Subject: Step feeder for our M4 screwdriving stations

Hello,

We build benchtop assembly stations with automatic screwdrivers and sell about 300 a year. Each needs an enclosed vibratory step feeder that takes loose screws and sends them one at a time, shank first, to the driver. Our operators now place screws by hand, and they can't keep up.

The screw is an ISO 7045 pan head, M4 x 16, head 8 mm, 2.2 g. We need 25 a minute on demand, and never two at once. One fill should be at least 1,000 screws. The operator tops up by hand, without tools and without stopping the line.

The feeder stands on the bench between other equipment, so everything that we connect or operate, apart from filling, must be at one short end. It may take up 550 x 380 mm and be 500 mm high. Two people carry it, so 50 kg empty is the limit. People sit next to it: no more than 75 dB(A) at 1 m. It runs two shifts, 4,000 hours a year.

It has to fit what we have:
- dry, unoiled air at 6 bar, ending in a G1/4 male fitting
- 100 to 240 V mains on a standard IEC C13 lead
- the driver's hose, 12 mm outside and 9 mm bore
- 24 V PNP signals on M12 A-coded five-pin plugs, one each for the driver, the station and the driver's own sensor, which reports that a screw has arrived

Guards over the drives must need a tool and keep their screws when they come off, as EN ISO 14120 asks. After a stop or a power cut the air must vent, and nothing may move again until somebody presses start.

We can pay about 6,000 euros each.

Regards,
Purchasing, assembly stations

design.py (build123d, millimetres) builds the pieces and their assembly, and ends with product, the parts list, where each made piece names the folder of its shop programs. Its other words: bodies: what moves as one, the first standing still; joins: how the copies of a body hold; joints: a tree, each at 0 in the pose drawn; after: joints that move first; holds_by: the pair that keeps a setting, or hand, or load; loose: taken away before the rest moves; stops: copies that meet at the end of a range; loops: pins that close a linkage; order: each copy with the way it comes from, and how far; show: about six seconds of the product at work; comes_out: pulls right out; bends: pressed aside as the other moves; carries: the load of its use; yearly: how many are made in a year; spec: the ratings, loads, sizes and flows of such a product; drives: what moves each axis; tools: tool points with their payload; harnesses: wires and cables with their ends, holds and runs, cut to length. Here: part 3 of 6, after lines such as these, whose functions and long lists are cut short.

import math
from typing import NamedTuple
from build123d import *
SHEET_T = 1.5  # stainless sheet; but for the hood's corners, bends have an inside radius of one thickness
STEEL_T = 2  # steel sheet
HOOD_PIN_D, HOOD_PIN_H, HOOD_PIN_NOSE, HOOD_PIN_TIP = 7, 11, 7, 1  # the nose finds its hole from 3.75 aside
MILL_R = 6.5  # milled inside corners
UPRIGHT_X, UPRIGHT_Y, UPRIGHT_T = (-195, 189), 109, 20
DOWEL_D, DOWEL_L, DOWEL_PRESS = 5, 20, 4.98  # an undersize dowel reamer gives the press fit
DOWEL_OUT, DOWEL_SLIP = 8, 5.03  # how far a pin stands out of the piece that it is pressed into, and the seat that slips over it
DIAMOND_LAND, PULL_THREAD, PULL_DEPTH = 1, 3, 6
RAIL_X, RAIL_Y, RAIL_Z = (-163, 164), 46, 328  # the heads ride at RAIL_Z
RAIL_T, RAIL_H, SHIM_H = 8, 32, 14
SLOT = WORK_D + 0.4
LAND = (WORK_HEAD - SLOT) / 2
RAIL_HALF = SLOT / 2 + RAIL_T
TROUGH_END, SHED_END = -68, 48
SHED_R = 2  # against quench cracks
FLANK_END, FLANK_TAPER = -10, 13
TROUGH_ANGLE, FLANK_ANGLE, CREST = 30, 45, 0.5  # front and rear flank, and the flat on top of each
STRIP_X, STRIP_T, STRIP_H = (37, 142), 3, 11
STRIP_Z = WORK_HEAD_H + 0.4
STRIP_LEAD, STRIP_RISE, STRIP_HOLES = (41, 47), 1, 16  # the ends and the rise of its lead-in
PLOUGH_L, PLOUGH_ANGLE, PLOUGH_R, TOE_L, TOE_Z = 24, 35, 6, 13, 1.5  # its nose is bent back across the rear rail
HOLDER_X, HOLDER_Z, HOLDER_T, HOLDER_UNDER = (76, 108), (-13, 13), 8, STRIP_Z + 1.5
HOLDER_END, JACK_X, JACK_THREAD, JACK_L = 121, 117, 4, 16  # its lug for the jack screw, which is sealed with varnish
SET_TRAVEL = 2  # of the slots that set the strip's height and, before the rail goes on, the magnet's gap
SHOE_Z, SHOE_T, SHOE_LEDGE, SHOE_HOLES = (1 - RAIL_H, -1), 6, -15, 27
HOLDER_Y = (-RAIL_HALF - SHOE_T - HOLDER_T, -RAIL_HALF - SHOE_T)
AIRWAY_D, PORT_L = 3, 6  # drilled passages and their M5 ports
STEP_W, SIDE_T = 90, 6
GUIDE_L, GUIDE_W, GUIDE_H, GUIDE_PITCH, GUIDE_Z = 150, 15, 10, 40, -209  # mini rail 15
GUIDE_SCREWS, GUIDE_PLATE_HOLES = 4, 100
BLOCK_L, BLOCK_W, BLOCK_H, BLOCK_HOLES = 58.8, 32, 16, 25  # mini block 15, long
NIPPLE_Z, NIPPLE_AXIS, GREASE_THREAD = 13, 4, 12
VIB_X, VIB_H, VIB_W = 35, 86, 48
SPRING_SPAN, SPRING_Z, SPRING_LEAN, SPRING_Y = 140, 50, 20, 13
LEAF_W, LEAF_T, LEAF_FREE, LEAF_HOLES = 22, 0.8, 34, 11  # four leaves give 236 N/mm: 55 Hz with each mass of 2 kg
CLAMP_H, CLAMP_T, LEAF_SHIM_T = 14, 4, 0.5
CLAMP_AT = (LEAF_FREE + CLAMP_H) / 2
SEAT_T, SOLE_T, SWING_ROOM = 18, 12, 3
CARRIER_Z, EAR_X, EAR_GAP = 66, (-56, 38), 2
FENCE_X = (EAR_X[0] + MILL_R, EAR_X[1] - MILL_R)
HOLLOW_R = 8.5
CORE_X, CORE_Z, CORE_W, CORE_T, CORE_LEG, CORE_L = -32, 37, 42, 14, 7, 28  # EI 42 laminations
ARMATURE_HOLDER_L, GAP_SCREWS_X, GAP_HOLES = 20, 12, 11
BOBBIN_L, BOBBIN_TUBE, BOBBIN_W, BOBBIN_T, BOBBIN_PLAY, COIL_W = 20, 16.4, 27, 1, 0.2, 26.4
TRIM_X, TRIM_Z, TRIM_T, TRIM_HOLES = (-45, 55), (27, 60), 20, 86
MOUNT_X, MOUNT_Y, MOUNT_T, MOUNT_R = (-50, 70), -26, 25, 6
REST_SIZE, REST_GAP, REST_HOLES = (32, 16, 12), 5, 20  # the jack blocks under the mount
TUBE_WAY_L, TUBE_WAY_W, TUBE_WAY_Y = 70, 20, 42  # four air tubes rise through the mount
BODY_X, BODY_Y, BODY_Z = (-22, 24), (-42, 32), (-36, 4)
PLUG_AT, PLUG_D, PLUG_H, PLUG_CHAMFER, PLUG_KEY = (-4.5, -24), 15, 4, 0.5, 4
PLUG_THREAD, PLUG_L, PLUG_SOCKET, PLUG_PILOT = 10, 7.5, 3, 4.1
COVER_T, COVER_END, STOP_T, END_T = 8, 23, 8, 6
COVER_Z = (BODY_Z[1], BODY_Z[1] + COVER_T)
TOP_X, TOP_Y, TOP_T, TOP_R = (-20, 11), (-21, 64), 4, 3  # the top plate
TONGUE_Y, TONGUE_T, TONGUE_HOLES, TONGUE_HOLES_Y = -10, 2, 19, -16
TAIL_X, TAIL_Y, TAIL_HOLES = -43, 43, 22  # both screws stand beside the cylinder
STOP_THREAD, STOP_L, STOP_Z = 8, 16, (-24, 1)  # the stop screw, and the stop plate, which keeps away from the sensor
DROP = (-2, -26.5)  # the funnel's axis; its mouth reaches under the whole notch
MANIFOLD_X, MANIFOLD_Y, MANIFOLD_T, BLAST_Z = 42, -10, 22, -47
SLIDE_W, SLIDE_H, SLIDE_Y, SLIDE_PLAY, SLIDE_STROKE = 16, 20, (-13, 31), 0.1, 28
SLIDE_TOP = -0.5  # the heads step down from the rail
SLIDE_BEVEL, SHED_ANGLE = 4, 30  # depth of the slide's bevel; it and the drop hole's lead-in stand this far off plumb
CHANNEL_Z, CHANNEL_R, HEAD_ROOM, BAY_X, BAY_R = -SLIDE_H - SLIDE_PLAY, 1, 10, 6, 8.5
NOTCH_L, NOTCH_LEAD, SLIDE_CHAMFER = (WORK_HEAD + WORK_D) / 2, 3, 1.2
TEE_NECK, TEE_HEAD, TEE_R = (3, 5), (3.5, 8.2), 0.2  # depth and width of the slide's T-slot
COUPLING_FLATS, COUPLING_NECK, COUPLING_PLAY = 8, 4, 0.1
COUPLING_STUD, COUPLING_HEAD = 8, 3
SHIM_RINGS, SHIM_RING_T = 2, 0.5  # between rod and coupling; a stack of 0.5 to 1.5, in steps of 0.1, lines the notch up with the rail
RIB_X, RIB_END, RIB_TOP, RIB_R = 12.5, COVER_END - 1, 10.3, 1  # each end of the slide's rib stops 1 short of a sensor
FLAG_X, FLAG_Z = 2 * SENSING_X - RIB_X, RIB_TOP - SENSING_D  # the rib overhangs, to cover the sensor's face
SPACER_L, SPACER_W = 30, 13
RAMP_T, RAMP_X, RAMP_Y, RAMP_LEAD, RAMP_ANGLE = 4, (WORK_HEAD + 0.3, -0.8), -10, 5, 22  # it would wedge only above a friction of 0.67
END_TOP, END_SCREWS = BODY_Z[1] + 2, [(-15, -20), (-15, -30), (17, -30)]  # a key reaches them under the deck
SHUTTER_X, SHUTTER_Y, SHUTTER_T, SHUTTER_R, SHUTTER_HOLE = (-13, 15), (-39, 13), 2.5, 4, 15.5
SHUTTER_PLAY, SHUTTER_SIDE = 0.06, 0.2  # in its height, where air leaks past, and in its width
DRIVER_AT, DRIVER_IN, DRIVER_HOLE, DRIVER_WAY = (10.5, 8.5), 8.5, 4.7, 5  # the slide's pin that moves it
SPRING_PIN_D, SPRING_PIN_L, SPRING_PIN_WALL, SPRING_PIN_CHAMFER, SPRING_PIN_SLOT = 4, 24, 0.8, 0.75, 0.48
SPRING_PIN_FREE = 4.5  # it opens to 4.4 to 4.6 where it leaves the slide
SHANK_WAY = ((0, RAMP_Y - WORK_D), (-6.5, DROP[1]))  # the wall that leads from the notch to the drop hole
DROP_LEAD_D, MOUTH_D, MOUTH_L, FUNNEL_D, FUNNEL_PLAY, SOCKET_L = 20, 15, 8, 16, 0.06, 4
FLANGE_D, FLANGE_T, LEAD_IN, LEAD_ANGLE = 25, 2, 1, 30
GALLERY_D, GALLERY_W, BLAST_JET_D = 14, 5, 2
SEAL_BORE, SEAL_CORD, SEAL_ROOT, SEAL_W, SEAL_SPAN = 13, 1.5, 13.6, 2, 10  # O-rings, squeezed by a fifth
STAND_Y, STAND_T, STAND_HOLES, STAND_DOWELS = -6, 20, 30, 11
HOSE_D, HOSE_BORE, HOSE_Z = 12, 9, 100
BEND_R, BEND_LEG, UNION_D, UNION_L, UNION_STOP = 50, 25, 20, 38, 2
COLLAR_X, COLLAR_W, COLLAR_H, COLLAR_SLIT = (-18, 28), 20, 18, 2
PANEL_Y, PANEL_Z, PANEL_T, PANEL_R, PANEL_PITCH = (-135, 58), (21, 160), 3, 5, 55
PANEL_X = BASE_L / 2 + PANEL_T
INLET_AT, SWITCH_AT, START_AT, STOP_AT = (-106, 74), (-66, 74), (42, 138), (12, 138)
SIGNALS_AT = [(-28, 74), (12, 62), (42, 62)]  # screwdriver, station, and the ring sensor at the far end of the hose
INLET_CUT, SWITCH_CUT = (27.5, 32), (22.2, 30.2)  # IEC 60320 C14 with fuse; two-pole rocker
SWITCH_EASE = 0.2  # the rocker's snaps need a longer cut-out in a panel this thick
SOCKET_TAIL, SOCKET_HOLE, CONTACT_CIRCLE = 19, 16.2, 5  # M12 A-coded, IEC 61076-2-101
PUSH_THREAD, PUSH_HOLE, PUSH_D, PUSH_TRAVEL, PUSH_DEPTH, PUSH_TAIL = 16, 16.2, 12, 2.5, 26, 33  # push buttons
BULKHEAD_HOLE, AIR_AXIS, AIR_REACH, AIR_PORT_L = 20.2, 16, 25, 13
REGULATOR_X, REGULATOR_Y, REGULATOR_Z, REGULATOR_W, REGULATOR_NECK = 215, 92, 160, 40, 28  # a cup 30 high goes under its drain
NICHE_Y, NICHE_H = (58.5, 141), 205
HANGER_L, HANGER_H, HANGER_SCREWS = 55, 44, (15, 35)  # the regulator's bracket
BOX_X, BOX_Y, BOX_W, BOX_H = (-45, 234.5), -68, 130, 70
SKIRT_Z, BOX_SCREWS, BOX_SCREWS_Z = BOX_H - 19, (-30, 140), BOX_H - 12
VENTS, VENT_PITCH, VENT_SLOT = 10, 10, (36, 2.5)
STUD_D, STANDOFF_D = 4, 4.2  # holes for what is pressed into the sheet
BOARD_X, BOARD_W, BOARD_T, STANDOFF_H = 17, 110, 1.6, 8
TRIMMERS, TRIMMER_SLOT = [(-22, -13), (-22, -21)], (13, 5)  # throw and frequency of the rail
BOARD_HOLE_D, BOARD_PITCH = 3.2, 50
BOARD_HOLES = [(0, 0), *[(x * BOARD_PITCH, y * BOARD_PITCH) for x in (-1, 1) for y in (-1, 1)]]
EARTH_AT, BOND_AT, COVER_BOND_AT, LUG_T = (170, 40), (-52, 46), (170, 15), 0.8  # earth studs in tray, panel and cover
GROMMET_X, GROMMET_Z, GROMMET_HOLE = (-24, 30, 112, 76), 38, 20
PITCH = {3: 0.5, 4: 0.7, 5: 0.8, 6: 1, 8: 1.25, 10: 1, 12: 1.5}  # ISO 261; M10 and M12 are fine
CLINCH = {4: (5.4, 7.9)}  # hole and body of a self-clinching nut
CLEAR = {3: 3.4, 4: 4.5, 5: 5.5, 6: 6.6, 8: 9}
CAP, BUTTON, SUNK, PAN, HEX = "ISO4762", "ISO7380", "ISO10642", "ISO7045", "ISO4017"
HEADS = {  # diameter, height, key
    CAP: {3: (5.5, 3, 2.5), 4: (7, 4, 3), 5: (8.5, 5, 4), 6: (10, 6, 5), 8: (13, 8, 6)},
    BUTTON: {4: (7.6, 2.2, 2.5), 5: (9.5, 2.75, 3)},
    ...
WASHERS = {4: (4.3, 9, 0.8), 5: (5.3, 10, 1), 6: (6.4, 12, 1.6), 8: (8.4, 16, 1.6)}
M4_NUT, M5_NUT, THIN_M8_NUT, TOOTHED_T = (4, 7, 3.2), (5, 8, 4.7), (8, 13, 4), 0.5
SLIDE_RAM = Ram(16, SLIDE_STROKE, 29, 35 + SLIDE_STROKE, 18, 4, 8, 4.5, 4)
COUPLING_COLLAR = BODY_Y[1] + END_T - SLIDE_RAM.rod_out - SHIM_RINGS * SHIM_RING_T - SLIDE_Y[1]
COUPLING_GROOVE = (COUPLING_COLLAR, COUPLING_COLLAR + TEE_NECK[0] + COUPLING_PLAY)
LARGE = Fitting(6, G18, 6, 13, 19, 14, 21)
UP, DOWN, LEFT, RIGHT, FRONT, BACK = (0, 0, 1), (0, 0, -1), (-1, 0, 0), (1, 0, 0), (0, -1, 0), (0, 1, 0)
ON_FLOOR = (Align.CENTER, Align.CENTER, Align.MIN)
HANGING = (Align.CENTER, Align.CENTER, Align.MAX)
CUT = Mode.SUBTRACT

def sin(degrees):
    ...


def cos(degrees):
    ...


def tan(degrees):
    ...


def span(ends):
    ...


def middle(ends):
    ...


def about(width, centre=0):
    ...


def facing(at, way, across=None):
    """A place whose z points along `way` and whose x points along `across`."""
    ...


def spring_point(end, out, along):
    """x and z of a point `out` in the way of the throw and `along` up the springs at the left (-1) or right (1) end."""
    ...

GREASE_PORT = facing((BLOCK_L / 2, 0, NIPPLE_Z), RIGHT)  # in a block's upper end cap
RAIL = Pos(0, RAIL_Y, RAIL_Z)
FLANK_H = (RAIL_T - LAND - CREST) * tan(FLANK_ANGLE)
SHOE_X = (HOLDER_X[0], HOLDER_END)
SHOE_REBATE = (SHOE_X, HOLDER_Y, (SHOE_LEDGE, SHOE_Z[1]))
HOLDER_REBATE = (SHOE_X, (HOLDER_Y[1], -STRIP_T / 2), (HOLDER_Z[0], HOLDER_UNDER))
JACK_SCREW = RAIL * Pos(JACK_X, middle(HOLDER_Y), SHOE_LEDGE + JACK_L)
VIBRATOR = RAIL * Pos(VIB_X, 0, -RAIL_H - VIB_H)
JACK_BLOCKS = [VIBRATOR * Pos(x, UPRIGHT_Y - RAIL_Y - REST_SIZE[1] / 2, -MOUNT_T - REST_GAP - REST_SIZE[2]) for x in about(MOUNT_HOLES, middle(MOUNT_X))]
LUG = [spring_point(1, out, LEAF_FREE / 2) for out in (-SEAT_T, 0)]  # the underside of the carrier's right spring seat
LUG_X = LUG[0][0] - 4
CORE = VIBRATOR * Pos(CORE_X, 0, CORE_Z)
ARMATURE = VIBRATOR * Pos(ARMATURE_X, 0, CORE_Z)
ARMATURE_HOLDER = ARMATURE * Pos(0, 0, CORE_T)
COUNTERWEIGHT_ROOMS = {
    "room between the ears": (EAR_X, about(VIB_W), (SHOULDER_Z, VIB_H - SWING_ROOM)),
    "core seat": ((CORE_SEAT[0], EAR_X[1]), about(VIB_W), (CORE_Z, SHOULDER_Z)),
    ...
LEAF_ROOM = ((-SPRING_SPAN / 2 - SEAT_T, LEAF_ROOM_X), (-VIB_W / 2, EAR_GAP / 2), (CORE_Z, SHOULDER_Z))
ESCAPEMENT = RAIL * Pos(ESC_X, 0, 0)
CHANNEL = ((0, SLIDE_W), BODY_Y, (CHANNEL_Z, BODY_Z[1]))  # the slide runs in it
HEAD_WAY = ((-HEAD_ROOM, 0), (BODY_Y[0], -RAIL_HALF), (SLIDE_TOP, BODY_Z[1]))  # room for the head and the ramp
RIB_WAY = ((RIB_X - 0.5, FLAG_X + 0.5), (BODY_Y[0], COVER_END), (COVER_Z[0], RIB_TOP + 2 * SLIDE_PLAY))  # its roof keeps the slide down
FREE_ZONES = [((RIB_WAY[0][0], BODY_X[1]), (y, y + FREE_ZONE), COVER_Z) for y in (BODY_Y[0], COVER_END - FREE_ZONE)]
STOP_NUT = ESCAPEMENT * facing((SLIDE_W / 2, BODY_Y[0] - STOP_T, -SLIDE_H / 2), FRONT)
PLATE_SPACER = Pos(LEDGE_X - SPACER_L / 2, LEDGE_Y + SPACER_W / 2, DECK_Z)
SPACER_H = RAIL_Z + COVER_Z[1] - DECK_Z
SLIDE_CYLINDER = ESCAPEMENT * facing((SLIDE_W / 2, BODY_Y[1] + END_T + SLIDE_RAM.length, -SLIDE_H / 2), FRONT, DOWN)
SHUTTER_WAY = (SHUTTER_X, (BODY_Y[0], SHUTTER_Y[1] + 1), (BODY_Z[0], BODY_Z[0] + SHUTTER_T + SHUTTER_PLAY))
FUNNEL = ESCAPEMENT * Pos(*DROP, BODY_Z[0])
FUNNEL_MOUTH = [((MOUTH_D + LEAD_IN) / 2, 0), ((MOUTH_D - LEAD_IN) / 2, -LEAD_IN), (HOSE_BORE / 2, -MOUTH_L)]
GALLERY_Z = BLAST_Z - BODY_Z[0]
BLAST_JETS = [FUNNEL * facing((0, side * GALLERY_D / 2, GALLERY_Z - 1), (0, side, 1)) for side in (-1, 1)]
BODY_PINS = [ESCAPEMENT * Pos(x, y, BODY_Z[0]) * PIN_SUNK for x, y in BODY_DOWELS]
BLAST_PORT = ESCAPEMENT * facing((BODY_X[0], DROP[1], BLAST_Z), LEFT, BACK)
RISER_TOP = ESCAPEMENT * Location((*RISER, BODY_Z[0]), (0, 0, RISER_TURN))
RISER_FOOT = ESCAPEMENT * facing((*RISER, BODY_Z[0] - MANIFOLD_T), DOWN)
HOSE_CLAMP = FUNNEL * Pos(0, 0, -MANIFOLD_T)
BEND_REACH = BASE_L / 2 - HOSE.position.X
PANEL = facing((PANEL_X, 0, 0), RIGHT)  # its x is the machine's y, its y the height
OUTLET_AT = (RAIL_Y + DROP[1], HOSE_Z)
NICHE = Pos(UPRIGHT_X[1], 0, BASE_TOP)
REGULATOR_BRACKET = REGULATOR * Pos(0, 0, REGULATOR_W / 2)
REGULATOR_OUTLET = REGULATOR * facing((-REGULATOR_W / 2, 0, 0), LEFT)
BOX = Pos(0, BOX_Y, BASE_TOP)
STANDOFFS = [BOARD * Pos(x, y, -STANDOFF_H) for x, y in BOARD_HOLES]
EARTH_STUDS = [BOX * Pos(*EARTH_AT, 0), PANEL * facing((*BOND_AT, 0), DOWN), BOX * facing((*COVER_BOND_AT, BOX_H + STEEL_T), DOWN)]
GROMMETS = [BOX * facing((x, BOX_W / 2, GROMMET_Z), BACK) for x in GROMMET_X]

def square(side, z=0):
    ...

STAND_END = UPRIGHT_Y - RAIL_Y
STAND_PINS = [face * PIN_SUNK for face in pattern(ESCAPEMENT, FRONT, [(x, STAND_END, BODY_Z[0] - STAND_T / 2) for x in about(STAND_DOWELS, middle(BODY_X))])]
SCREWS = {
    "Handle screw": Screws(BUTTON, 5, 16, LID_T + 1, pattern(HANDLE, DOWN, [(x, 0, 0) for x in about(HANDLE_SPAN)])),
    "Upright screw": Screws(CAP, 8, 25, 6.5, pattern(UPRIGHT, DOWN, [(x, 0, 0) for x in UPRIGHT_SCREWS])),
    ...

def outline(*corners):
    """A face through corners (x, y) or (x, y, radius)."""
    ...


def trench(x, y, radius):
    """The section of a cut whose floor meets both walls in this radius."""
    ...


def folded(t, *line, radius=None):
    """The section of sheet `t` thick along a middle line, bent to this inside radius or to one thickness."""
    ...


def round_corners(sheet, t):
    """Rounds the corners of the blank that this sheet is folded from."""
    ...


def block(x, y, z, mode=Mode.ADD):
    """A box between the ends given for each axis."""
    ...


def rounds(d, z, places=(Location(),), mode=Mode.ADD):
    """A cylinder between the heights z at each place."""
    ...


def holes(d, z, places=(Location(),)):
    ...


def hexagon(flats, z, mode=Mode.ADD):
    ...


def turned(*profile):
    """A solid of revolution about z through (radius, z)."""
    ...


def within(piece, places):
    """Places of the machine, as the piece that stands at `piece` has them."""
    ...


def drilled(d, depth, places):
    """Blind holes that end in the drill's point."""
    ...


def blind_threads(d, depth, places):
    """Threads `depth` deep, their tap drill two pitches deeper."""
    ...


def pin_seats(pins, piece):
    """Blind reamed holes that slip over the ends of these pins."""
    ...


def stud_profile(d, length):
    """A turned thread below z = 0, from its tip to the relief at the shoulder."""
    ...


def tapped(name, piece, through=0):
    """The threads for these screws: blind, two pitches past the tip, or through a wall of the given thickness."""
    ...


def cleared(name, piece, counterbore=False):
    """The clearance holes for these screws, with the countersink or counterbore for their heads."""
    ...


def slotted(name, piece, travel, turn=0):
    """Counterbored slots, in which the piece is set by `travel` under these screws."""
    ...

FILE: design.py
# ---------------------------------------------------------------- vibrator and rail


def spring_face(end, z):
    """The point at height z on the plane of the spring seats at that end."""
    return spring_point(end, 0, (z - SPRING_Z) / cos(SPRING_LEAN))


def make_vibrator_mount():
    left, right = MOUNT_X
    with BuildPart() as mount:
        with BuildSketch():
            add(outline((left, MOUNT_Y, MOUNT_R), (right, MOUNT_Y, MOUNT_R), (right, STAND_END), (left, STAND_END)))
            with Locations((middle(MOUNT_X), TUBE_WAY_Y)):
                SlotOverall(TUBE_WAY_L, TUBE_WAY_W, mode=CUT)
        extrude(amount=-MOUNT_T)
        cleared("Vibrator screw", VIBRATOR, counterbore=True)
        tapped("Mount screw", VIBRATOR)
    return mount.part


def make_jack_block():
    """The mount stands on its screw, which sets the rail's height over the slide and keeps it when the vibrator is taken off."""
    with BuildPart() as rest:
        Box(*REST_SIZE, align=ON_FLOOR)
        tapped("Height screw", JACK_BLOCKS[0], through=REST_SIZE[2])
        cleared("Jack block screw", JACK_BLOCKS[0])
    return rest.part


def make_vibrator_base():
    root, nose = -LEAF_FREE / 2, HOLLOW_R - SWING_ROOM
    left, right = spring_point(-1, SEAT_T, root), spring_point(1, -SEAT_T, root)
    with BuildPart() as base:
        with BuildSketch(Plane.XZ):
            add(outline(spring_face(-1, 0), (*spring_face(1, 0), 1), spring_point(1, 0, root), (*right, nose),
                        (right[0], SOLE_T, HOLLOW_R), (left[0], SOLE_T, HOLLOW_R), (*left, nose), spring_point(-1, 0, root)))
        extrude(amount=VIB_W / 2, both=True)
        tapped("Vibrator screw", VIBRATOR, through=SOLE_T)
        tapped("Spring screw", VIBRATOR)
    return base.part


def counterweight_blank():
    """Its belly swings in the hollow of the vibrator's base."""
    root, low, top = LEAF_FREE / 2, SWING_ROOM - LEAF_FREE / 2, VIB_H - SWING_ROOM
    left, right = spring_point(-1, SEAT_T + SWING_ROOM + 1, low), spring_point(1, -SEAT_T - SWING_ROOM, low)
    belly, nose = SOLE_T + SWING_ROOM, HOLLOW_R - SWING_ROOM
    with BuildPart() as weight:
        with BuildSketch(Plane.XZ):
            add(outline((*spring_face(-1, top), 1), spring_point(-1, 0, root), spring_point(-1, SWING_ROOM, low), (*left, HOLLOW_R),
                        (left[0], belly, nose), (right[0], belly, nose), (*right, HOLLOW_R), spring_point(1, -SWING_ROOM, low),
                        spring_point(1, 0, root), spring_face(1, top)))
        extrude(amount=VIB_W / 2, both=True)
    return weight.part


def make_counterweight():
    """Hangs by an ear at the left rear and one at the right front; the magnet sits in its pocket."""
    with BuildPart() as weight:
        add(counterweight_blank())
        for room in (*COUNTERWEIGHT_ROOMS.values(), LEAF_ROOM):
            block(*room, CUT)
        tapped("Spring screw", VIBRATOR)
        tapped("Core screw", VIBRATOR)
        tapped("Trim screw", VIBRATOR)
        tapped("Saddle screw", VIBRATOR)
    return weight.part


def make_trim_weight():
    """Brings the counterweight to the rail's mass, so that their forces on the base cancel."""
    with BuildPart() as weight:
        block(TRIM_X, (-VIB_W / 2 - TRIM_T, -VIB_W / 2), TRIM_Z)
        cleared("Trim screw", VIBRATOR)
    return weight.part


def make_rail_carrier():
    """Stands on the left front and right rear springs; the rail is bolted to its fence."""
    with BuildPart() as carrier:
        with BuildSketch(Plane.XZ):
            add(outline(spring_face(-1, CARRIER_Z), (LUG_X, CARRIER_Z), (LUG_X, LUG[0][1]), *LUG, spring_face(1, VIB_H), spring_face(-1, VIB_H)))
        extrude(amount=VIB_W / 2, both=True)
        with BuildSketch():  # room for the counterweight's ears
            with Locations((FENCE_X[0], -EAR_GAP / 2)):
                RectangleRounded(VIB_W, VIB_W, MILL_R, align=(Align.MAX, Align.MIN))
            with Locations((FENCE_X[1], EAR_GAP / 2)):
                RectangleRounded(VIB_W, VIB_W, MILL_R, align=(Align.MIN, Align.MAX))
        extrude(amount=VIB_H, mode=CUT)
        block(FENCE_X, (RAIL_HALF, VIB_W / 2), (VIB_H, VIB_H + SHIM_H))
        slotted("Gap screw", VIBRATOR, SET_TRAVEL)
        tapped("Spring screw", VIBRATOR)
        tapped("Rail screw", VIBRATOR, through=VIB_W / 2 - RAIL_HALF)
    return carrier.part


def make_leaf_spring():
    with BuildPart() as leaf:
        with BuildSketch():
            RectangleRounded(LEAF_W, LEAF_FREE + 2 * CLAMP_H, 1)
            with GridLocations(LEAF_HOLES, 2 * CLAMP_AT, 2, 2):
                Circle(CLEAR[4] / 2, mode=CUT)
        extrude(amount=LEAF_T)
    return leaf.part


def spring_plate(thickness):
    with BuildPart() as plate:
        with BuildSketch():
            RectangleRounded(LEAF_W, CLAMP_H, 1)
            with GridLocations(LEAF_HOLES, 0, 2, 1):
                Circle(CLEAR[4] / 2, mode=CUT)
        extrude(amount=thickness)
    return plate.part


def make_spring_shim():
    return spring_plate(LEAF_SHIM_T)


def make_spring_clamp():
    return spring_plate(CLAMP_T)


def make_magnet_core():
    with BuildPart() as core:
        with BuildSketch():
            Rectangle(CORE_L, CORE_W, align=(Align.MIN, Align.CENTER))
            with Locations(*[(CORE_LEG, y) for y in about(3 * CORE_LEG)]):
                Rectangle(CORE_L, CORE_LEG, align=(Align.MIN, Align.CENTER), mode=CUT)
        extrude(amount=CORE_T)
        cleared("Core screw", CORE)
    return core.part


def make_bobbin():
    with BuildPart() as bobbin:
        with BuildSketch():
            RectangleRounded(BOBBIN_TUBE, BOBBIN_TUBE, 1)
        extrude(amount=BOBBIN_L)
        with BuildSketch(Plane.XY, Plane.XY.offset(BOBBIN_L - BOBBIN_T)):
            RectangleRounded(BOBBIN_W, BOBBIN_W, 3)
        extrude(amount=BOBBIN_T)
        Box(2 * CORE_LEG + BOBBIN_PLAY, CORE_T + BOBBIN_PLAY, BOBBIN_L, align=ON_FLOOR, mode=CUT)
    return bobbin.part


def make_coil():
    """The cable's joints are taped under the outer wrap and varnished with it."""
    with BuildPart() as coil:
        with BuildSketch(Plane.XY.offset(BOBBIN_T)):
            RectangleRounded(COIL_W, COIL_W, 6)
            RectangleRounded(BOBBIN_TUBE, BOBBIN_TUBE, 1, mode=CUT)
        extrude(amount=BOBBIN_L - 2 * BOBBIN_T)
    return coil.part


def make_armature():
    with BuildPart() as armature:
        with BuildSketch():
            Rectangle(CORE_LEG, CORE_W, align=(Align.MIN, Align.CENTER))
        extrude(amount=CORE_T)
        cleared("Armature screw", ARMATURE)
    return armature.part


def make_armature_holder():
    """Narrower than the carrier, so that it swings clear of the trim weight."""
    with BuildPart() as holder:
        Box(ARMATURE_HOLDER_L, VIB_W - 2 * SWING_ROOM, CARRIER_Z - CORE_Z - CORE_T, align=(Align.MIN, Align.CENTER, Align.MIN))
        tapped("Armature screw", ARMATURE_HOLDER)
        tapped("Gap screw", ARMATURE_HOLDER)
    return holder.part

def make_front_rail():
    """A trough flank behind the steps, then an edge that sheds lying screws, then flat."""
    face, land = -RAIL_HALF, -SLOT / 2 - LAND
    rise = (land - face - CREST) * tan(TROUGH_ANGLE)
    with BuildPart() as rail:
        block(RAIL_X, (face, -SLOT / 2), (-RAIL_H, 0))
        with BuildSketch(Plane.YZ.offset(RAIL_X[0])):
            Polygon((face, 0), (land, 0), (face + CREST, rise), (face, rise), align=None)
        extrude(amount=TROUGH_END - RAIL_X[0])
        with BuildSketch(Plane(origin=(0, land, 0), x_dir=RIGHT, z_dir=(0, -cos(TROUGH_ANGLE), -sin(TROUGH_ANGLE)))):
            add(trench((TROUGH_END - SHED_R, SHED_END), (0, RAIL_T), SHED_R))
        extrude(amount=RAIL_T, mode=CUT)
        for name in ("Rail screw", "Rail bolt", "Holder bolt"):
            cleared(name, RAIL)
    return rail.part


def make_rear_rail():
    land = SLOT / 2 + LAND
    with BuildPart() as rail:
        block(RAIL_X, (SLOT / 2, RAIL_HALF), (-RAIL_H, 0))
        with BuildSketch(Plane.YZ.offset(RAIL_X[0])):  # the trough's flank
            Polygon((land, 0), (RAIL_HALF, 0), (RAIL_HALF, FLANK_H), (RAIL_HALF - CREST, FLANK_H), align=None)
        extrude(amount=FLANK_END - RAIL_X[0])
        with BuildSketch(Plane.XZ):  # it runs out before the jet
            Polygon((FLANK_END, 0), (FLANK_END, FLANK_H), (FLANK_END - FLANK_TAPER, FLANK_H), align=None)
        extrude(amount=-RAIL_HALF, mode=CUT)
        for name in ("Rail screw", "Rail bolt", "Holder bolt"):
            cleared(name, RAIL)
    return rail.part


def make_rail_shim():
    """Ground to the width of the slot."""
    with BuildPart() as shim:
        block(RAIL_X, about(SLOT), (-RAIL_H, SHIM_H - RAIL_H))
        for name in ("Rail screw", "Rail bolt", "Holder bolt"):
            cleared(name, RAIL)
    return shim.part


def make_cover_strip():
    """Stands on edge over the heads, so that they cannot climb on each other.

    Its nose is a plough that begins behind the nozzle's face and steers riding screws over the front rail's shedding edge, onto the chute.
    """
    (knee, right), (lead, level), nose, top = STRIP_X, STRIP_LEAD, STRIP_Z + STRIP_RISE, STRIP_Z + STRIP_H
    along = Vector(cos(PLOUGH_ANGLE), -sin(PLOUGH_ANGLE))
    tip = Vector(knee, 0) - along * PLOUGH_L
    with BuildPart() as strip:
        with BuildSketch(Plane.XZ):
            add(outline((lead, nose), (level, STRIP_Z), (right, STRIP_Z), (right, top, 2), (lead, top)))
        extrude(amount=STRIP_T / 2, both=True)
        with BuildSketch(Plane.XY.offset(nose)):
            add(folded(STRIP_T, tip, (knee, 0), (lead, 0), radius=PLOUGH_R))
        extrude(amount=top - nose)
        with BuildSketch(Plane(tip, along, along.cross(Vector(UP)))):  # behind the heads, a toe reaches down to a lying shank
            with Locations((0, TOE_Z)):
                Rectangle(TOE_L, nose - TOE_Z, align=Align.MIN)
        extrude(amount=STRIP_T / 2, both=True)
        cleared("Strip screw", RAIL)
    return strip.part


def make_holder_shoe():
    """Bolted to the front rail under the hanging shanks; the jack screw stands on its ledge."""
    with BuildPart() as shoe:
        block(SHOE_X, (HOLDER_Y[0], -RAIL_HALF), SHOE_Z)
        fillet(shoe.edges().filter_by(Axis.Y), 2)
        block(*SHOE_REBATE, CUT)
        cleared("Holder bolt", RAIL, counterbore=True)
        tapped("Holder screw", RAIL, through=SHOE_T)
    return shoe.part


def make_strip_holder():
    """Its head reaches over the queue; the jack screw sets its height, and two screws clamp it to the shoe."""
    (left, right), (low, top) = HOLDER_X, HOLDER_Z
    with BuildPart() as holder:
        with BuildSketch(Plane.XZ.offset(STRIP_T / 2)):
            add(outline((left, low, 1), (HOLDER_END, low, 1), (HOLDER_END, 0, 1), (right, 0, 4.5), (right, top, 1), (left, top, 1)))  # round inside corner
        extrude(amount=-HOLDER_Y[0] - STRIP_T / 2)
        block(*HOLDER_REBATE, CUT)
        slotted("Holder screw", RAIL, SET_TRAVEL, turn=90)
        holes(JACK_THREAD, (-JACK_L, 0), within(RAIL, [JACK_SCREW]))
        tapped("Strip screw", RAIL)
    return holder.part


# ---------------------------------------------------------------- escapement


def make_escapement_body():
    bay = RAIL_HALF + 1
    notch, funnel = (Vector(*at, CHANNEL_Z) for at in SHANK_WAY)
    with BuildPart() as body:
        block(BODY_X, BODY_Y, BODY_Z)
        for x, y, z in (CHANNEL, HEAD_WAY):
            with BuildSketch(Plane.XZ.offset(-y[1])):
                add(trench((x[0], SLIDE_W), z, CHANNEL_R))
            extrude(amount=span(y), mode=CUT)
        with BuildSketch(Plane(origin=funnel, x_dir=(notch - funnel).cross(Vector(UP)), z_dir=funnel - notch)):  # the shank's way
            add(trench((0, MOUTH_D / 2), (0, -CHANNEL_Z), CHANNEL_R))
        extrude(amount=-(notch - funnel).length - CHANNEL_R, mode=CUT)
        with BuildSketch(Plane.XY.offset(BODY_Z[0])):  # the rail's end swings free in this bay
            add(outline((BODY_X[0], -bay), (BAY_X, -bay, BAY_R), (BAY_X, bay, BAY_R), (BODY_X[0], bay)))
            with Locations(DROP):
                Circle(MOUTH_D / 2)
        extrude(amount=span(BODY_Z), mode=CUT)
        lead = DROP_LEAD_D / 2  # leaves a head no ledge to lie on
        add(Pos(*DROP) * turned((0, SLIDE_TOP - lead / tan(SHED_ANGLE)), (lead, SLIDE_TOP), (lead, BODY_Z[1]), (0, BODY_Z[1])), mode=CUT)
        (left, right), (front, back), height = SHUTTER_WAY
        with BuildSketch(Plane.XY.offset(BODY_Z[0])):
            add(outline((left, front), (right, front), (right, back, SHUTTER_R), (left, back, SHUTTER_R)))
        extrude(amount=span(height), mode=CUT)
        with BuildSketch(Plane.XY.offset(BODY_Z[0])):  # the shutter's pin runs in this slot
            with Locations((DRIVER_AT[0], DRIVER_AT[1] - SLIDE_STROKE / 2)):
                SlotCenterToCenter(SLIDE_STROKE + 1, DRIVER_WAY, rotation=90)
        extrude(amount=CHANNEL_Z - BODY_Z[0], mode=CUT)
        for name in ("Cover screw", "Long tongue screw", "Stop plate screw", "End plate screw", "Body screw", "Manifold screw"):
            tapped(name, ESCAPEMENT)
        pin_seats(BODY_PINS, ESCAPEMENT)
    return body.part


def slide_blank():
    """The slide as it is hardened, before its T-slot is cut."""
    (left, right), (nose, tail), top = about(SLIDE_W - SLIDE_PLAY, SLIDE_W / 2), SLIDE_Y, SLIDE_TOP
    with BuildPart() as slide:
        with BuildSketch(Plane.XZ.offset(-tail)):
            add(outline((left, CHANNEL_Z), (right, CHANNEL_Z), (right, FLAG_Z, RIB_R), (FLAG_X, FLAG_Z), (FLAG_X, RIB_TOP), (RIB_X, RIB_TOP),
                        (RIB_X, top, RIB_R), (left + SLIDE_BEVEL * tan(SHED_ANGLE), top), (left, top - SLIDE_BEVEL)))
        extrude(amount=tail - nose)
        chamfer(slide.faces().sort_by(Axis.Z)[0].edges().filter_by(Axis.Y), SLIDE_CHAMFER)  # clears the corners of the channel
        with BuildSketch(Plane.YZ):
            add(outline((RIB_END, top, RIB_R), (tail, top), (tail, RIB_TOP), (RIB_END, RIB_TOP)))
        extrude(amount=FLAG_X, mode=CUT)
        with BuildSketch():
            SlotOverall(2 * NOTCH_L, SLOT)
            RegularPolygon(NOTCH_LEAD, 4)  # lead-in
            for end, inward in ((nose, LEAD_IN), (tail, -LEAD_IN)):  # lead-ins carry its ends past the openings in the channel's wall
                add(outline((left, end), (left + LEAD_IN * tan(LEAD_ANGLE), end), (left, end + inward)))
        extrude(amount=CHANNEL_Z, mode=CUT)
        drilled(SPRING_PIN_D, DRIVER_IN, [facing((*DRIVER_AT, CHANNEL_Z), DOWN)])
    return slide.part


def tee_slot():
    """Its corners in y and z."""
    tail, lip, floor = SLIDE_Y[1], SLIDE_Y[1] - TEE_NECK[0], SLIDE_Y[1] - TEE_NECK[0] - TEE_HEAD[0]
    neck, head = (about(width, -SLIDE_H / 2) for _, width in (TEE_NECK, TEE_HEAD))
    lower, upper = ([(tail + 1, narrow), (lip, narrow), (lip, wide, TEE_R), (floor, wide, TEE_R)] for narrow, wide in zip(neck, head))
    return upper + lower[::-1]


def make_slide():
    """Takes one screw in its notch, and sheds the head down its bevel before the shank is out.

    Its flank holds the queue back, and the sensors see the ends of its rib.
    """
    with BuildPart() as slide:
        add(slide_blank())
        with BuildSketch(Plane.YZ):
            add(outline(*tee_slot()))
        extrude(amount=SLIDE_W, mode=CUT)
    return slide.part


def make_shutter():
    """Shuts the funnel while the slide is home, so that the blast builds up behind the screw.

    Drop hole, shutter and funnel each open wider than the one above, and leave a shank no ledge.
    """
    with BuildPart() as shutter:
        with BuildSketch():
            with Locations((middle(SHUTTER_X), middle(SHUTTER_Y))):
                RectangleRounded(span(SHUTTER_X) - SHUTTER_SIDE, span(SHUTTER_Y), SHUTTER_R)
            for at, d in (((DROP[0], DROP[1] + SLIDE_STROKE), SHUTTER_HOLE), (DRIVER_AT, DRIVER_HOLE)):
                with Locations(at):
                    Circle(d / 2, mode=CUT)
        extrude(amount=SHUTTER_T)
    return shutter.part


def make_slide_coupling():
    """Screws into the piston rod; its hexagon floats sideways in the slide's T-slot, which keeps it from turning."""
    with BuildPart() as coupling:
        hexagon(COUPLING_FLATS, (0, COUPLING_COLLAR))
        rounds(COUPLING_NECK, COUPLING_GROOVE)
        hexagon(COUPLING_FLATS, (COUPLING_GROOVE[1], COUPLING_GROOVE[1] + COUPLING_HEAD))
        with BuildSketch(Plane.XZ):
            Polygon(*stud_profile(SLIDE_RAM.rod_thread, COUPLING_STUD), (0, 0), align=None)
        revolve(axis=Axis.Z)
    return coupling.part


def make_ramp():
    """Pushes the head out of the advancing notch."""
    (start, end), back = RAMP_X, RIB_X - RIB_R
    with BuildPart() as ramp:
        with BuildSketch(Plane.XY.offset(BODY_Z[1])):
            add(outline((start, RAMP_Y + RAMP_LEAD, 1), (start, RAMP_Y, 8), (end, RAMP_Y - (start - end) / tan(RAMP_ANGLE), 2),
                        (end, BODY_Y[0] + 1, 1), (back, BODY_Y[0] + 1, 1), (back, RAMP_Y + RAMP_LEAD, 1)))
        extrude(amount=-RAMP_T)
        cleared("Ramp screw", ESCAPEMENT)
    return ramp.part


def make_escapement_cover():
    """Closes the channel, and carries the ramp under it and a sensor at each end."""
    with BuildPart() as cover:
        block(BODY_X, (BODY_Y[0], COVER_END), COVER_Z)
        for room in (RIB_WAY, *FREE_ZONES):
            block(*room, CUT)
        holes(PLUG_THREAD, COVER_Z, [Pos(*PLUG_AT)])
        cleared("Cover screw", ESCAPEMENT)
        cleared("Long tongue screw", ESCAPEMENT)
        tapped("Tongue screw", ESCAPEMENT, through=COVER_T)
        tapped("Ramp screw", ESCAPEMENT)
        tapped("Slide sensor screw", ESCAPEMENT)
    return cover.part


def make_clearing_plug():
    """Unscrews, so that a jammed screw can be freed and drawn out with a magnet."""
    with BuildPart() as plug:
        with BuildSketch(Plane.XZ):
            Polygon(*stud_profile(PLUG_THREAD, PLUG_L), (PLUG_D / 2, 0), (PLUG_D / 2, PLUG_H), (0, PLUG_H), align=None)
        revolve(axis=Axis.Z)
        chamfer(plug.faces().sort_by(Axis.Z)[-1].edges(), PLUG_CHAMFER)
        drilled(PLUG_PILOT, PLUG_H, [Pos(0, 0, PLUG_H)])
        hexagon(PLUG_KEY, (PLUG_H - PLUG_SOCKET, PLUG_H), CUT)
    return plug.part


def make_top_plate():
    """Steadies the escapement against the deck, and keeps stray screws off the slide's coupling."""
    (left, right), (front, back), top = TOP_X, TOP_Y, COVER_Z[1] + TOP_T
    tongue = COVER_Z[1] + TONGUE_T
    with BuildPart() as plate:
        with BuildSketch(Plane.XY.offset(COVER_Z[1])):
            add(outline((left, front, TOP_R), (right, front, TOP_R), (right, back, TOP_R), (TAIL_X, back, 1), (TAIL_X, TAIL_Y, TOP_R), (left, TAIL_Y, 5)))
            with Locations(PLUG_AT):
                Circle(PLUG_D / 2 + 1, mode=CUT)
        extrude(amount=TOP_T)
        with BuildSketch(Plane.YZ.offset(left)):
            Polygon((front, tongue), (TONGUE_Y, tongue), (TONGUE_Y + top - tongue, top), (front, top), align=None)
        extrude(amount=right - left, mode=CUT)
        for name in ("Long tongue screw", "Tongue screw", "Spacer screw"):
            cleared(name, ESCAPEMENT)
    return plate.part


def make_plate_spacer():
    with BuildPart() as spacer:
        with BuildSketch():
            RectangleRounded(SPACER_L, SPACER_W, TOP_R)
        extrude(amount=SPACER_H)
        cleared("Spacer screw", PLATE_SPACER)
    return spacer.part


def make_stop_plate():
    """Shuts the channel's mouth; its screw stops the slide over the funnel."""
    with BuildPart() as plate:
        block(BODY_X, (BODY_Y[0] - STOP_T, BODY_Y[0]), STOP_Z)
        fillet(plate.edges().filter_by(Axis.Y).group_by(Axis.Z)[0], 3)
        holes(STOP_THREAD, (-STOP_T, 0), within(ESCAPEMENT, [STOP_NUT]))
        cleared("Stop plate screw", ESCAPEMENT, counterbore=True)
    return plate.part


def make_end_plate():
    """Carries the slide's cylinder."""
    with BuildPart() as plate:
        block(BODY_X, (BODY_Y[1], BODY_Y[1] + END_T), (BODY_Z[0], END_TOP))
        holes(SLIDE_RAM.rod + 2, (0, SLIDE_RAM.length + END_T), within(ESCAPEMENT, [SLIDE_CYLINDER]))
        cleared("Slide cylinder screw", ESCAPEMENT, counterbore=True)
        cleared("End plate screw", ESCAPEMENT)
    return plate.part


def make_air_manifold():
    """Holds the funnel and brings the blast to it; the slide's return air rises through its right end."""
    with BuildPart() as manifold:
        block((BODY_X[0], MANIFOLD_X), (BODY_Y[0], MANIFOLD_Y), (BODY_Z[0] - MANIFOLD_T, BODY_Z[0]))
        with Locations((*DROP, BODY_Z[0])):
            CounterBoreHole(FUNNEL_D / 2, FLANGE_D / 2 + 0.5, FLANGE_T)
        with Locations((*DROP, BODY_Z[0] - FLANGE_T)):  # leads the O-rings in
            Cone(FUNNEL_D / 2, FUNNEL_D / 2 + LEAD_IN * tan(LEAD_ANGLE), LEAD_IN, align=HANGING, mode=CUT)
        blind_threads(5, PORT_L, within(ESCAPEMENT, [BLAST_PORT, RISER_TOP, RISER_FOOT]))
        holes(AIRWAY_D, (BODY_X[0] - DROP[0], 0), within(ESCAPEMENT, [BLAST_PORT]))
        holes(AIRWAY_D, (-MANIFOLD_T, 0), within(ESCAPEMENT, [RISER_TOP]))
        cleared("Manifold screw", ESCAPEMENT, counterbore=True)
        tapped("Hose clamp screw", ESCAPEMENT)
        tapped("Saddle screw", ESCAPEMENT)
    return manifold.part


def make_funnel():
    """Two jets blow down from the gallery between its O-rings; the hose ends in its socket. The body holds its flange down beside the shutter."""
    r, socket = (FUNNEL_D - FUNNEL_PLAY) / 2, SOCKET_L - MANIFOLD_T
    with BuildPart() as funnel:
        with BuildSketch(Plane.XZ):
            Polygon(*FUNNEL_MOUTH, (HOSE_BORE / 2, socket), (HOSE_D / 2, socket), (HOSE_D / 2, -MANIFOLD_T),
                    (r - LEAD_IN * tan(LEAD_ANGLE), -MANIFOLD_T), (r, LEAD_IN - MANIFOLD_T), (r, -FLANGE_T), (FLANGE_D / 2, -FLANGE_T), (FLANGE_D / 2, 0), align=None)
            with Locations((GALLERY_D / 2, GALLERY_Z)):
                Rectangle(r, GALLERY_W, align=(Align.MIN, Align.CENTER), mode=CUT)
            with Locations((SEAL_ROOT / 2, GALLERY_Z)), GridLocations(0, SEAL_SPAN, 1, 2):
                Rectangle(r, SEAL_W, align=(Align.MIN, Align.CENTER), mode=CUT)
        revolve(axis=Axis.Z)
        holes(BLAST_JET_D, (-r, BLAST_JET_D), within(FUNNEL, BLAST_JETS))
    return funnel.part


def hose_collar():
    """The hose clamp before it is slit."""
    with BuildPart() as collar:
        with BuildSketch():
            with Locations((middle(COLLAR_X), 0)):
                RectangleRounded(span(COLLAR_X), COLLAR_W, 2)
            Circle(HOSE_D / 2, mode=CUT)
        extrude(amount=-COLLAR_H)
        cleared("Hose clamp screw", HOSE_CLAMP)
        cleared("Pinch screw", HOSE_CLAMP)
        tapped("Pinch screw", HOSE_CLAMP, through=COLLAR_W / 2)
    return collar.part


def make_hose_clamp():
    """With its slit drawn shut it squeezes the hose by 0.6, and a head still passes."""
    with BuildPart() as clamp:
        add(hose_collar())
        block((COLLAR_X[0], 0), about(COLLAR_SLIT), (-COLLAR_H, 0), CUT)
    return clamp.part


def make_feed_bend():
    """Steel tube, which stays round where a hose would flatten; a ball of 8.6 must roll through it."""
    drop = -BEND_R - BEND_LEG
    with BuildPart() as bend:
        with BuildLine(Plane.XZ):
            FilletPolyline((0, 0), (0, drop), (BEND_REACH, drop), radius=BEND_R)
        with BuildSketch():
            Circle(HOSE_D / 2)
            Circle(HOSE_BORE / 2, mode=CUT)
        sweep()
    return bend.part


def make_escapement_stand():
    with BuildPart() as stand:
        block(BODY_X, (STAND_Y, STAND_END), (BODY_Z[0] - STAND_T, BODY_Z[0]))
        cleared("Body screw", ESCAPEMENT, counterbore=True)
        tapped("Stand screw", ESCAPEMENT)
        tapped("Saddle screw", ESCAPEMENT)
        holes(DOWEL_PRESS, (-STAND_T, DOWEL_L), within(ESCAPEMENT, BODY_PINS))
        pin_seats(STAND_PINS, ESCAPEMENT)
    return stand.part


# ---------------------------------------------------------------- panel and control box


def make_connection_panel():
    with BuildPart() as panel:
        with BuildSketch():
            with Locations((middle(PANEL_Y), middle(PANEL_Z))):
                RectangleRounded(span(PANEL_Y), span(PANEL_Z), PANEL_R)
            for at, size in ((INLET_AT, INLET_CUT), (SWITCH_AT, (SWITCH_CUT[0], SWITCH_CUT[1] + SWITCH_EASE))):
                with Locations(at):
                    Rectangle(*size, mode=CUT)
            for places, d in ((SIGNALS_AT, SOCKET_HOLE), ([START_AT, STOP_AT], PUSH_HOLE), ([OUTLET_AT], BULKHEAD_HOLE), ([BOND_AT], STUD_D)):
                with Locations(*places):
                    Circle(d / 2, mode=CUT)
        extrude(amount=-PANEL_T)
        cleared("Panel screw", PANEL)
    return panel.part


def make_air_niche():
    """Walls the air set off from the mechanism: its knob, gauge, bowl and drain are reached from outside, with the hood on."""
    half, depth = SHEET_T / 2, PANEL_X - UPRIGHT_X[1]
    (front, back), eaves, roof = about(span(NICHE_Y) - SHEET_T, middle(NICHE_Y)), NICHE_H - 3 * SHEET_T, NICHE_H - half
    with BuildPart() as niche:
        with BuildSketch():
            add(folded(SHEET_T, (depth, front), (half, front), (half, back), (depth, back)))
        extrude(amount=eaves)
        with BuildSketch(Plane.XZ.offset(-middle(NICHE_Y))):
            add(folded(SHEET_T, (half, eaves), (half, roof), (depth, roof)))
        extrude(amount=span(NICHE_Y) / 2 - 2 * SHEET_T, both=True)
        round_corners(niche, SHEET_T)
        holes(LARGE.body + 3, (0, LARGE.height), within(NICHE, [REGULATOR_OUTLET]))
        cleared("Niche screw", NICHE)
        cleared("Bracket screw", NICHE)
    return niche.part


def make_regulator_bracket():
    half = STEEL_T / 2
    back = REGULATOR_X - UPRIGHT_X[1] - SHEET_T - half
    with BuildPart() as bracket:
        with BuildSketch(Plane.YZ.offset(-REGULATOR_W / 2)):
            add(folded(STEEL_T, (-REGULATOR_W / 2, half), (back, half), (back, HANGER_H)))
        extrude(amount=HANGER_L)
        round_corners(bracket, STEEL_T)
        holes(REGULATOR_NECK + 0.5, (0, STEEL_T))
        cleared("Bracket screw", REGULATOR_BRACKET)
    return bracket.part


def make_control_tray():
    half = STEEL_T / 2
    wall = BOX_W / 2 - half
    with BuildPart() as tray:
        with BuildSketch(Plane.YZ.offset(BOX_X[0])):
            add(folded(STEEL_T, (-wall, BOX_H - STEEL_T), (-wall, half), (wall, half), (wall, BOX_H - STEEL_T)))
        extrude(amount=span(BOX_X))
        round_corners(tray, STEEL_T)
        cleared("Tray screw", BOX)
        cleared("Supply screw", BOX)
        holes(STANDOFF_D, (0, STEEL_T), within(BOX, STANDOFFS))
        holes(STUD_D, (0, STEEL_T), within(BOX, EARTH_STUDS[:1]))
        holes(CLINCH[4][0], (-STEEL_T, 0), within(BOX, SCREWS["Box screw"].faces))
        holes(GROMMET_HOLE, (-STEEL_T, 0), within(BOX, GROMMETS))
    return tray.part


def make_control_cover():
    half = STEEL_T / 2
    wall, top, end = BOX_W / 2 + half, BOX_H + half, BOX_X[0] - 2 * STEEL_T
    with BuildPart() as cover:
        with BuildSketch(Plane.YZ.offset(BOX_X[0])):
            add(folded(STEEL_T, (-wall, SKIRT_Z), (-wall, top), (wall, top), (wall, SKIRT_Z)))
        extrude(amount=span(BOX_X))
        with BuildSketch(Plane.XZ):
            add(folded(STEEL_T, (end, 0.5), (end, top), (BOX_X[0], top)))
        extrude(amount=BOX_W / 2 - STEEL_T, both=True)
        round_corners(cover, STEEL_T)
        with BuildSketch(Plane.YZ.offset(end)):  # vents, too narrow for a stray screw
            with Locations((0, BOX_H / 2)), GridLocations(VENT_PITCH, 0, VENTS, 1):
                SlotOverall(*VENT_SLOT, rotation=90)
        extrude(amount=half, both=True, mode=CUT)
        cleared("Box screw", BOX)
        holes(STUD_D, (0, STEEL_T), within(BOX, EARTH_STUDS[2:]))
        with BuildSketch(Plane.XY.offset(BOX_H)):  # a trimming tool reaches the board through these
            with Locations((BOARD_X, 0)), Locations(*TRIMMERS):
                SlotOverall(*TRIMMER_SLOT)
        extrude(amount=STEEL_T, mode=CUT)
    return cover.part


def make_control_board():
    """Sequencer and magnet driver."""
    with BuildPart() as board:
        with BuildSketch():
            RectangleRounded(BOARD_W, BOARD_W, 2)
            with Locations(*BOARD_HOLES):
                Circle(BOARD_HOLE_D / 2, mode=CUT)
        extrude(amount=BOARD_T)
    return board.part


# ---------------------------------------------------------------- bought: fasteners


def make_screw(standard, d, length):
    head, height, key = HEADS[standard][d]
    r, rim, tip = d / 2, head / 2, 0.1 * d
    crown = {
        CAP: [(r, 0), (rim, 0), (rim, 0.9 * height), (0.9 * rim, height), (0, height)],
        BUTTON: [(r, 0), (rim, 0), (rim, 0.15 * height), (0.75 * rim, height, 0.8 * height), (0, height)],
        PAN: [(r, 0), (rim, 0), (rim, height, 0.55 * height), (0, height)],
        SUNK: [(r, -height), (rim, 0), (0, 0)],
        HEX: [(r, height), (0, height)],
    }[standard]
    top = crown[-1][1]
    recess = (top - 0.55 * height, top)
    with BuildPart() as screw:
        add(turned((0, -length), (r - tip, -length), (r, tip - length), *crown))
        if standard == PAN:
            block(about(key), about(d / 4), recess, CUT)
            block(about(d / 4), about(key), recess, CUT)
        elif standard == HEX:
            hexagon(key, (0, height))
        else:
            hexagon(key, recess, CUT)
    return screw.part


def make_set_screw(d, length):
    with BuildPart() as screw:
        Cylinder(d / 2, length, align=HANGING)
        chamfer(screw.faces().sort_by(Axis.Z)[0].edges(), 0.6 * PITCH[d])
        hexagon(d / 2, (-d / 2, 0), CUT)
    return screw.part


def make_washer(d):
    bore, outside, thickness = WASHERS[d]
    with BuildPart() as washer:
        Cylinder(outside / 2, thickness, align=ON_FLOOR)
        Hole(bore / 2)
    return washer.part


def make_shim_ring():
    with BuildPart() as ring:
        Cylinder(SLIDE_RAM.rod / 2, SHIM_RING_T, align=ON_FLOOR)
        Hole(SLIDE_RAM.rod_thread / 2 + 0.03)
    return ring.part


def make_toothed_washer():
    with BuildPart() as washer:
        with BuildSketch():
            Circle(4)
            Circle(2.15, mode=CUT)
            with PolarLocations(4, 8):
                Rectangle(2, 1, mode=CUT)
        extrude(amount=TOOTHED_T)
    return washer.part


def make_nut(d, flats, height):
    with BuildPart() as nut:
        hexagon(flats, (0, height))
        Hole(d / 2)
    return nut.part


def make_lock_nut():
    d, flats, height = M4_NUT
    with BuildPart() as nut:
        hexagon(flats, (0, height))
        rounds(flats - 0.4, (height, 5))  # holds the nylon ring
        chamfer(nut.faces().sort_by(Axis.Z)[-1].edges(), 0.5)
        Hole(d / 2)
    return nut.part


def make_funnel_seal():
    with BuildPart() as seal:
        Torus((SEAL_BORE + SEAL_CORD) / 2, SEAL_CORD / 2)
    return seal.part


def make_dowel():
    with BuildPart() as dowel:
        Cylinder(DOWEL_D / 2, DOWEL_L, align=ON_FLOOR)
        chamfer(dowel.edges().filter_by(GeomType.CIRCLE), 0.5)
    return dowel.part


def make_diamond_pin():
    """Relieved along x, toward the round pin, so that the pitch of the two seats may differ."""
    with BuildPart() as pin:
        add(make_dowel())
        with BuildSketch(Plane.XY.offset(DOWEL_L)):
            Circle(DOWEL_D)
            side = [(0, -DOWEL_D / 2 - DIAMOND_LAND / 2 / tan(30)), (DIAMOND_LAND / 2 + DOWEL_D / 2 * tan(30), 0)]
            Polygon(*side, *[(-x, -y) for x, y in side], align=None, mode=CUT)
        extrude(amount=-DOWEL_OUT, mode=CUT)
    return pin.part


def make_spring_pin():
    with BuildPart() as pin:
        with Locations((0, 0, -SPRING_PIN_L / 2)):
            Cylinder(SPRING_PIN_D / 2, SPRING_PIN_L)
            chamfer(pin.edges().filter_by(GeomType.CIRCLE), SPRING_PIN_CHAMFER, 0.5 * SPRING_PIN_WALL)
        rounds(SPRING_PIN_FREE, (SPRING_PIN_CHAMFER - SPRING_PIN_L, -DRIVER_IN - 1))
        holes(SPRING_PIN_D - 2 * SPRING_PIN_WALL, (-SPRING_PIN_L, 0))
        with Locations((0, -SPRING_PIN_D / 2, -SPRING_PIN_L / 2)):
            Box(SPRING_PIN_SLOT, SPRING_PIN_D, SPRING_PIN_L, mode=CUT)
    return pin.part


def make_pull_dowel():
    """Ends flush with the upright's back, where a screw in its thread draws it out."""
    with BuildPart() as dowel:
        Cylinder(DOWEL_D / 2, UPRIGHT_T + DOWEL_OUT, align=ON_FLOOR)
        chamfer(dowel.faces().sort_by(Axis.Z)[-1].edges(), 0.8)
        holes(PULL_THREAD, (0, PULL_DEPTH))
    return dowel.part

def make_hood_pin():
    with BuildPart() as pin:
        Cylinder(DOWEL_D / 2, DOWEL_L - DOWEL_OUT, align=HANGING)
        chamfer(pin.faces().sort_by(Axis.Z)[0].edges(), 0.5)
        add(turned((0, 0), (HOOD_PIN_D / 2, 0), (HOOD_PIN_D / 2, HOOD_PIN_H - HOOD_PIN_NOSE, 3), (HOOD_PIN_TIP / 2, HOOD_PIN_H), (0, HOOD_PIN_H)))
    return pin.part


def make_grease_plug():
    with BuildPart() as plug:
        Cylinder(GREASE_THREAD / 2 + 1.5, 2.5, align=ON_FLOOR)
        chamfer(plug.faces().sort_by(Axis.Z)[-1].edges(), 0.5)
        Cylinder(GREASE_THREAD / 2, SIDE_T - 1, align=HANGING)
        block(about(GREASE_THREAD - 2), about(1.5), (0.8, 2.5), CUT)
    return plug.part


def make_clinch_nut(d):
    hole, body = CLINCH[d]
    with BuildPart() as nut:
        Cylinder(body / 2, 2, align=ON_FLOOR)
        Cylinder(hole / 2, 0.9, align=HANGING)
        Hole(d / 2)
    return nut.part


def make_standoff():
    with BuildPart() as standoff:
        Cylinder(STANDOFF_D / 2, STANDOFF_H, align=ON_FLOOR)
        Hole(1.5)
    return standoff.part


def make_earth_stud():
    with BuildPart() as stud:
        Cylinder(STUD_D / 2, 16, align=ON_FLOOR)
        chamfer(stud.faces().sort_by(Axis.Z)[-1].edges(), 0.45)
    return stud.part


# ---------------------------------------------------------------- bought: guides and cylinders


def guide_section(play):
    w, waist, h = GUIDE_W / 2 + play, GUIDE_W / 2 - 1.2 + play, GUIDE_H
    side = [(w, 0), (w, 0.45 * h), (waist, 0.58 * h), (waist, 0.68 * h), (w, 0.8 * h), (w, h + play)]
    return outline(*side, *[(-y, z) for y, z in reversed(side)])


def make_guide_rail():
    with BuildPart() as rail:
        with BuildSketch(Plane.YZ):
            add(guide_section(0))
        extrude(amount=GUIDE_L / 2, both=True)
        with Locations((0, 0, GUIDE_H)), GridLocations(GUIDE_PITCH, 0, GUIDE_SCREWS, 1):
            CounterBoreHole(1.75, 3, 4.5)
    return rail.part


def make_guide_block():
    with BuildPart() as runner:
        block(about(43.4), about(BLOCK_W), (4, BLOCK_H))
        block(about(BLOCK_L), about(BLOCK_W - 1), (4, BLOCK_H - 0.6))  # end caps and wipers
        with BuildSketch(Plane.YZ):
            add(guide_section(0.05))
        extrude(amount=BLOCK_L / 2, both=True, mode=CUT)
        holes(3, (-4, 0), [*(Pos(*at) for at in square(BLOCK_HOLES, BLOCK_H)), GREASE_PORT])
    return runner.part


def make_grease_nipple():
    """An M3 elbow; its ball head points along x."""
    branch = facing((0, 0, NIPPLE_AXIS), RIGHT)
    with BuildPart() as nipple:
        Box(5, 5, NIPPLE_AXIS + 2.5, align=ON_FLOOR)
        rounds(3, (-3.5, 0))
        add(branch * turned((0, 0), (1.4, 0), (1.4, 4), (2, 5), (2, 5.5), (1.2, 7), (0, 7)))
        holes(1, (-3.5, NIPPLE_AXIS + 1))
        holes(1.2, (-1, 7), [branch])
    return nipple.part
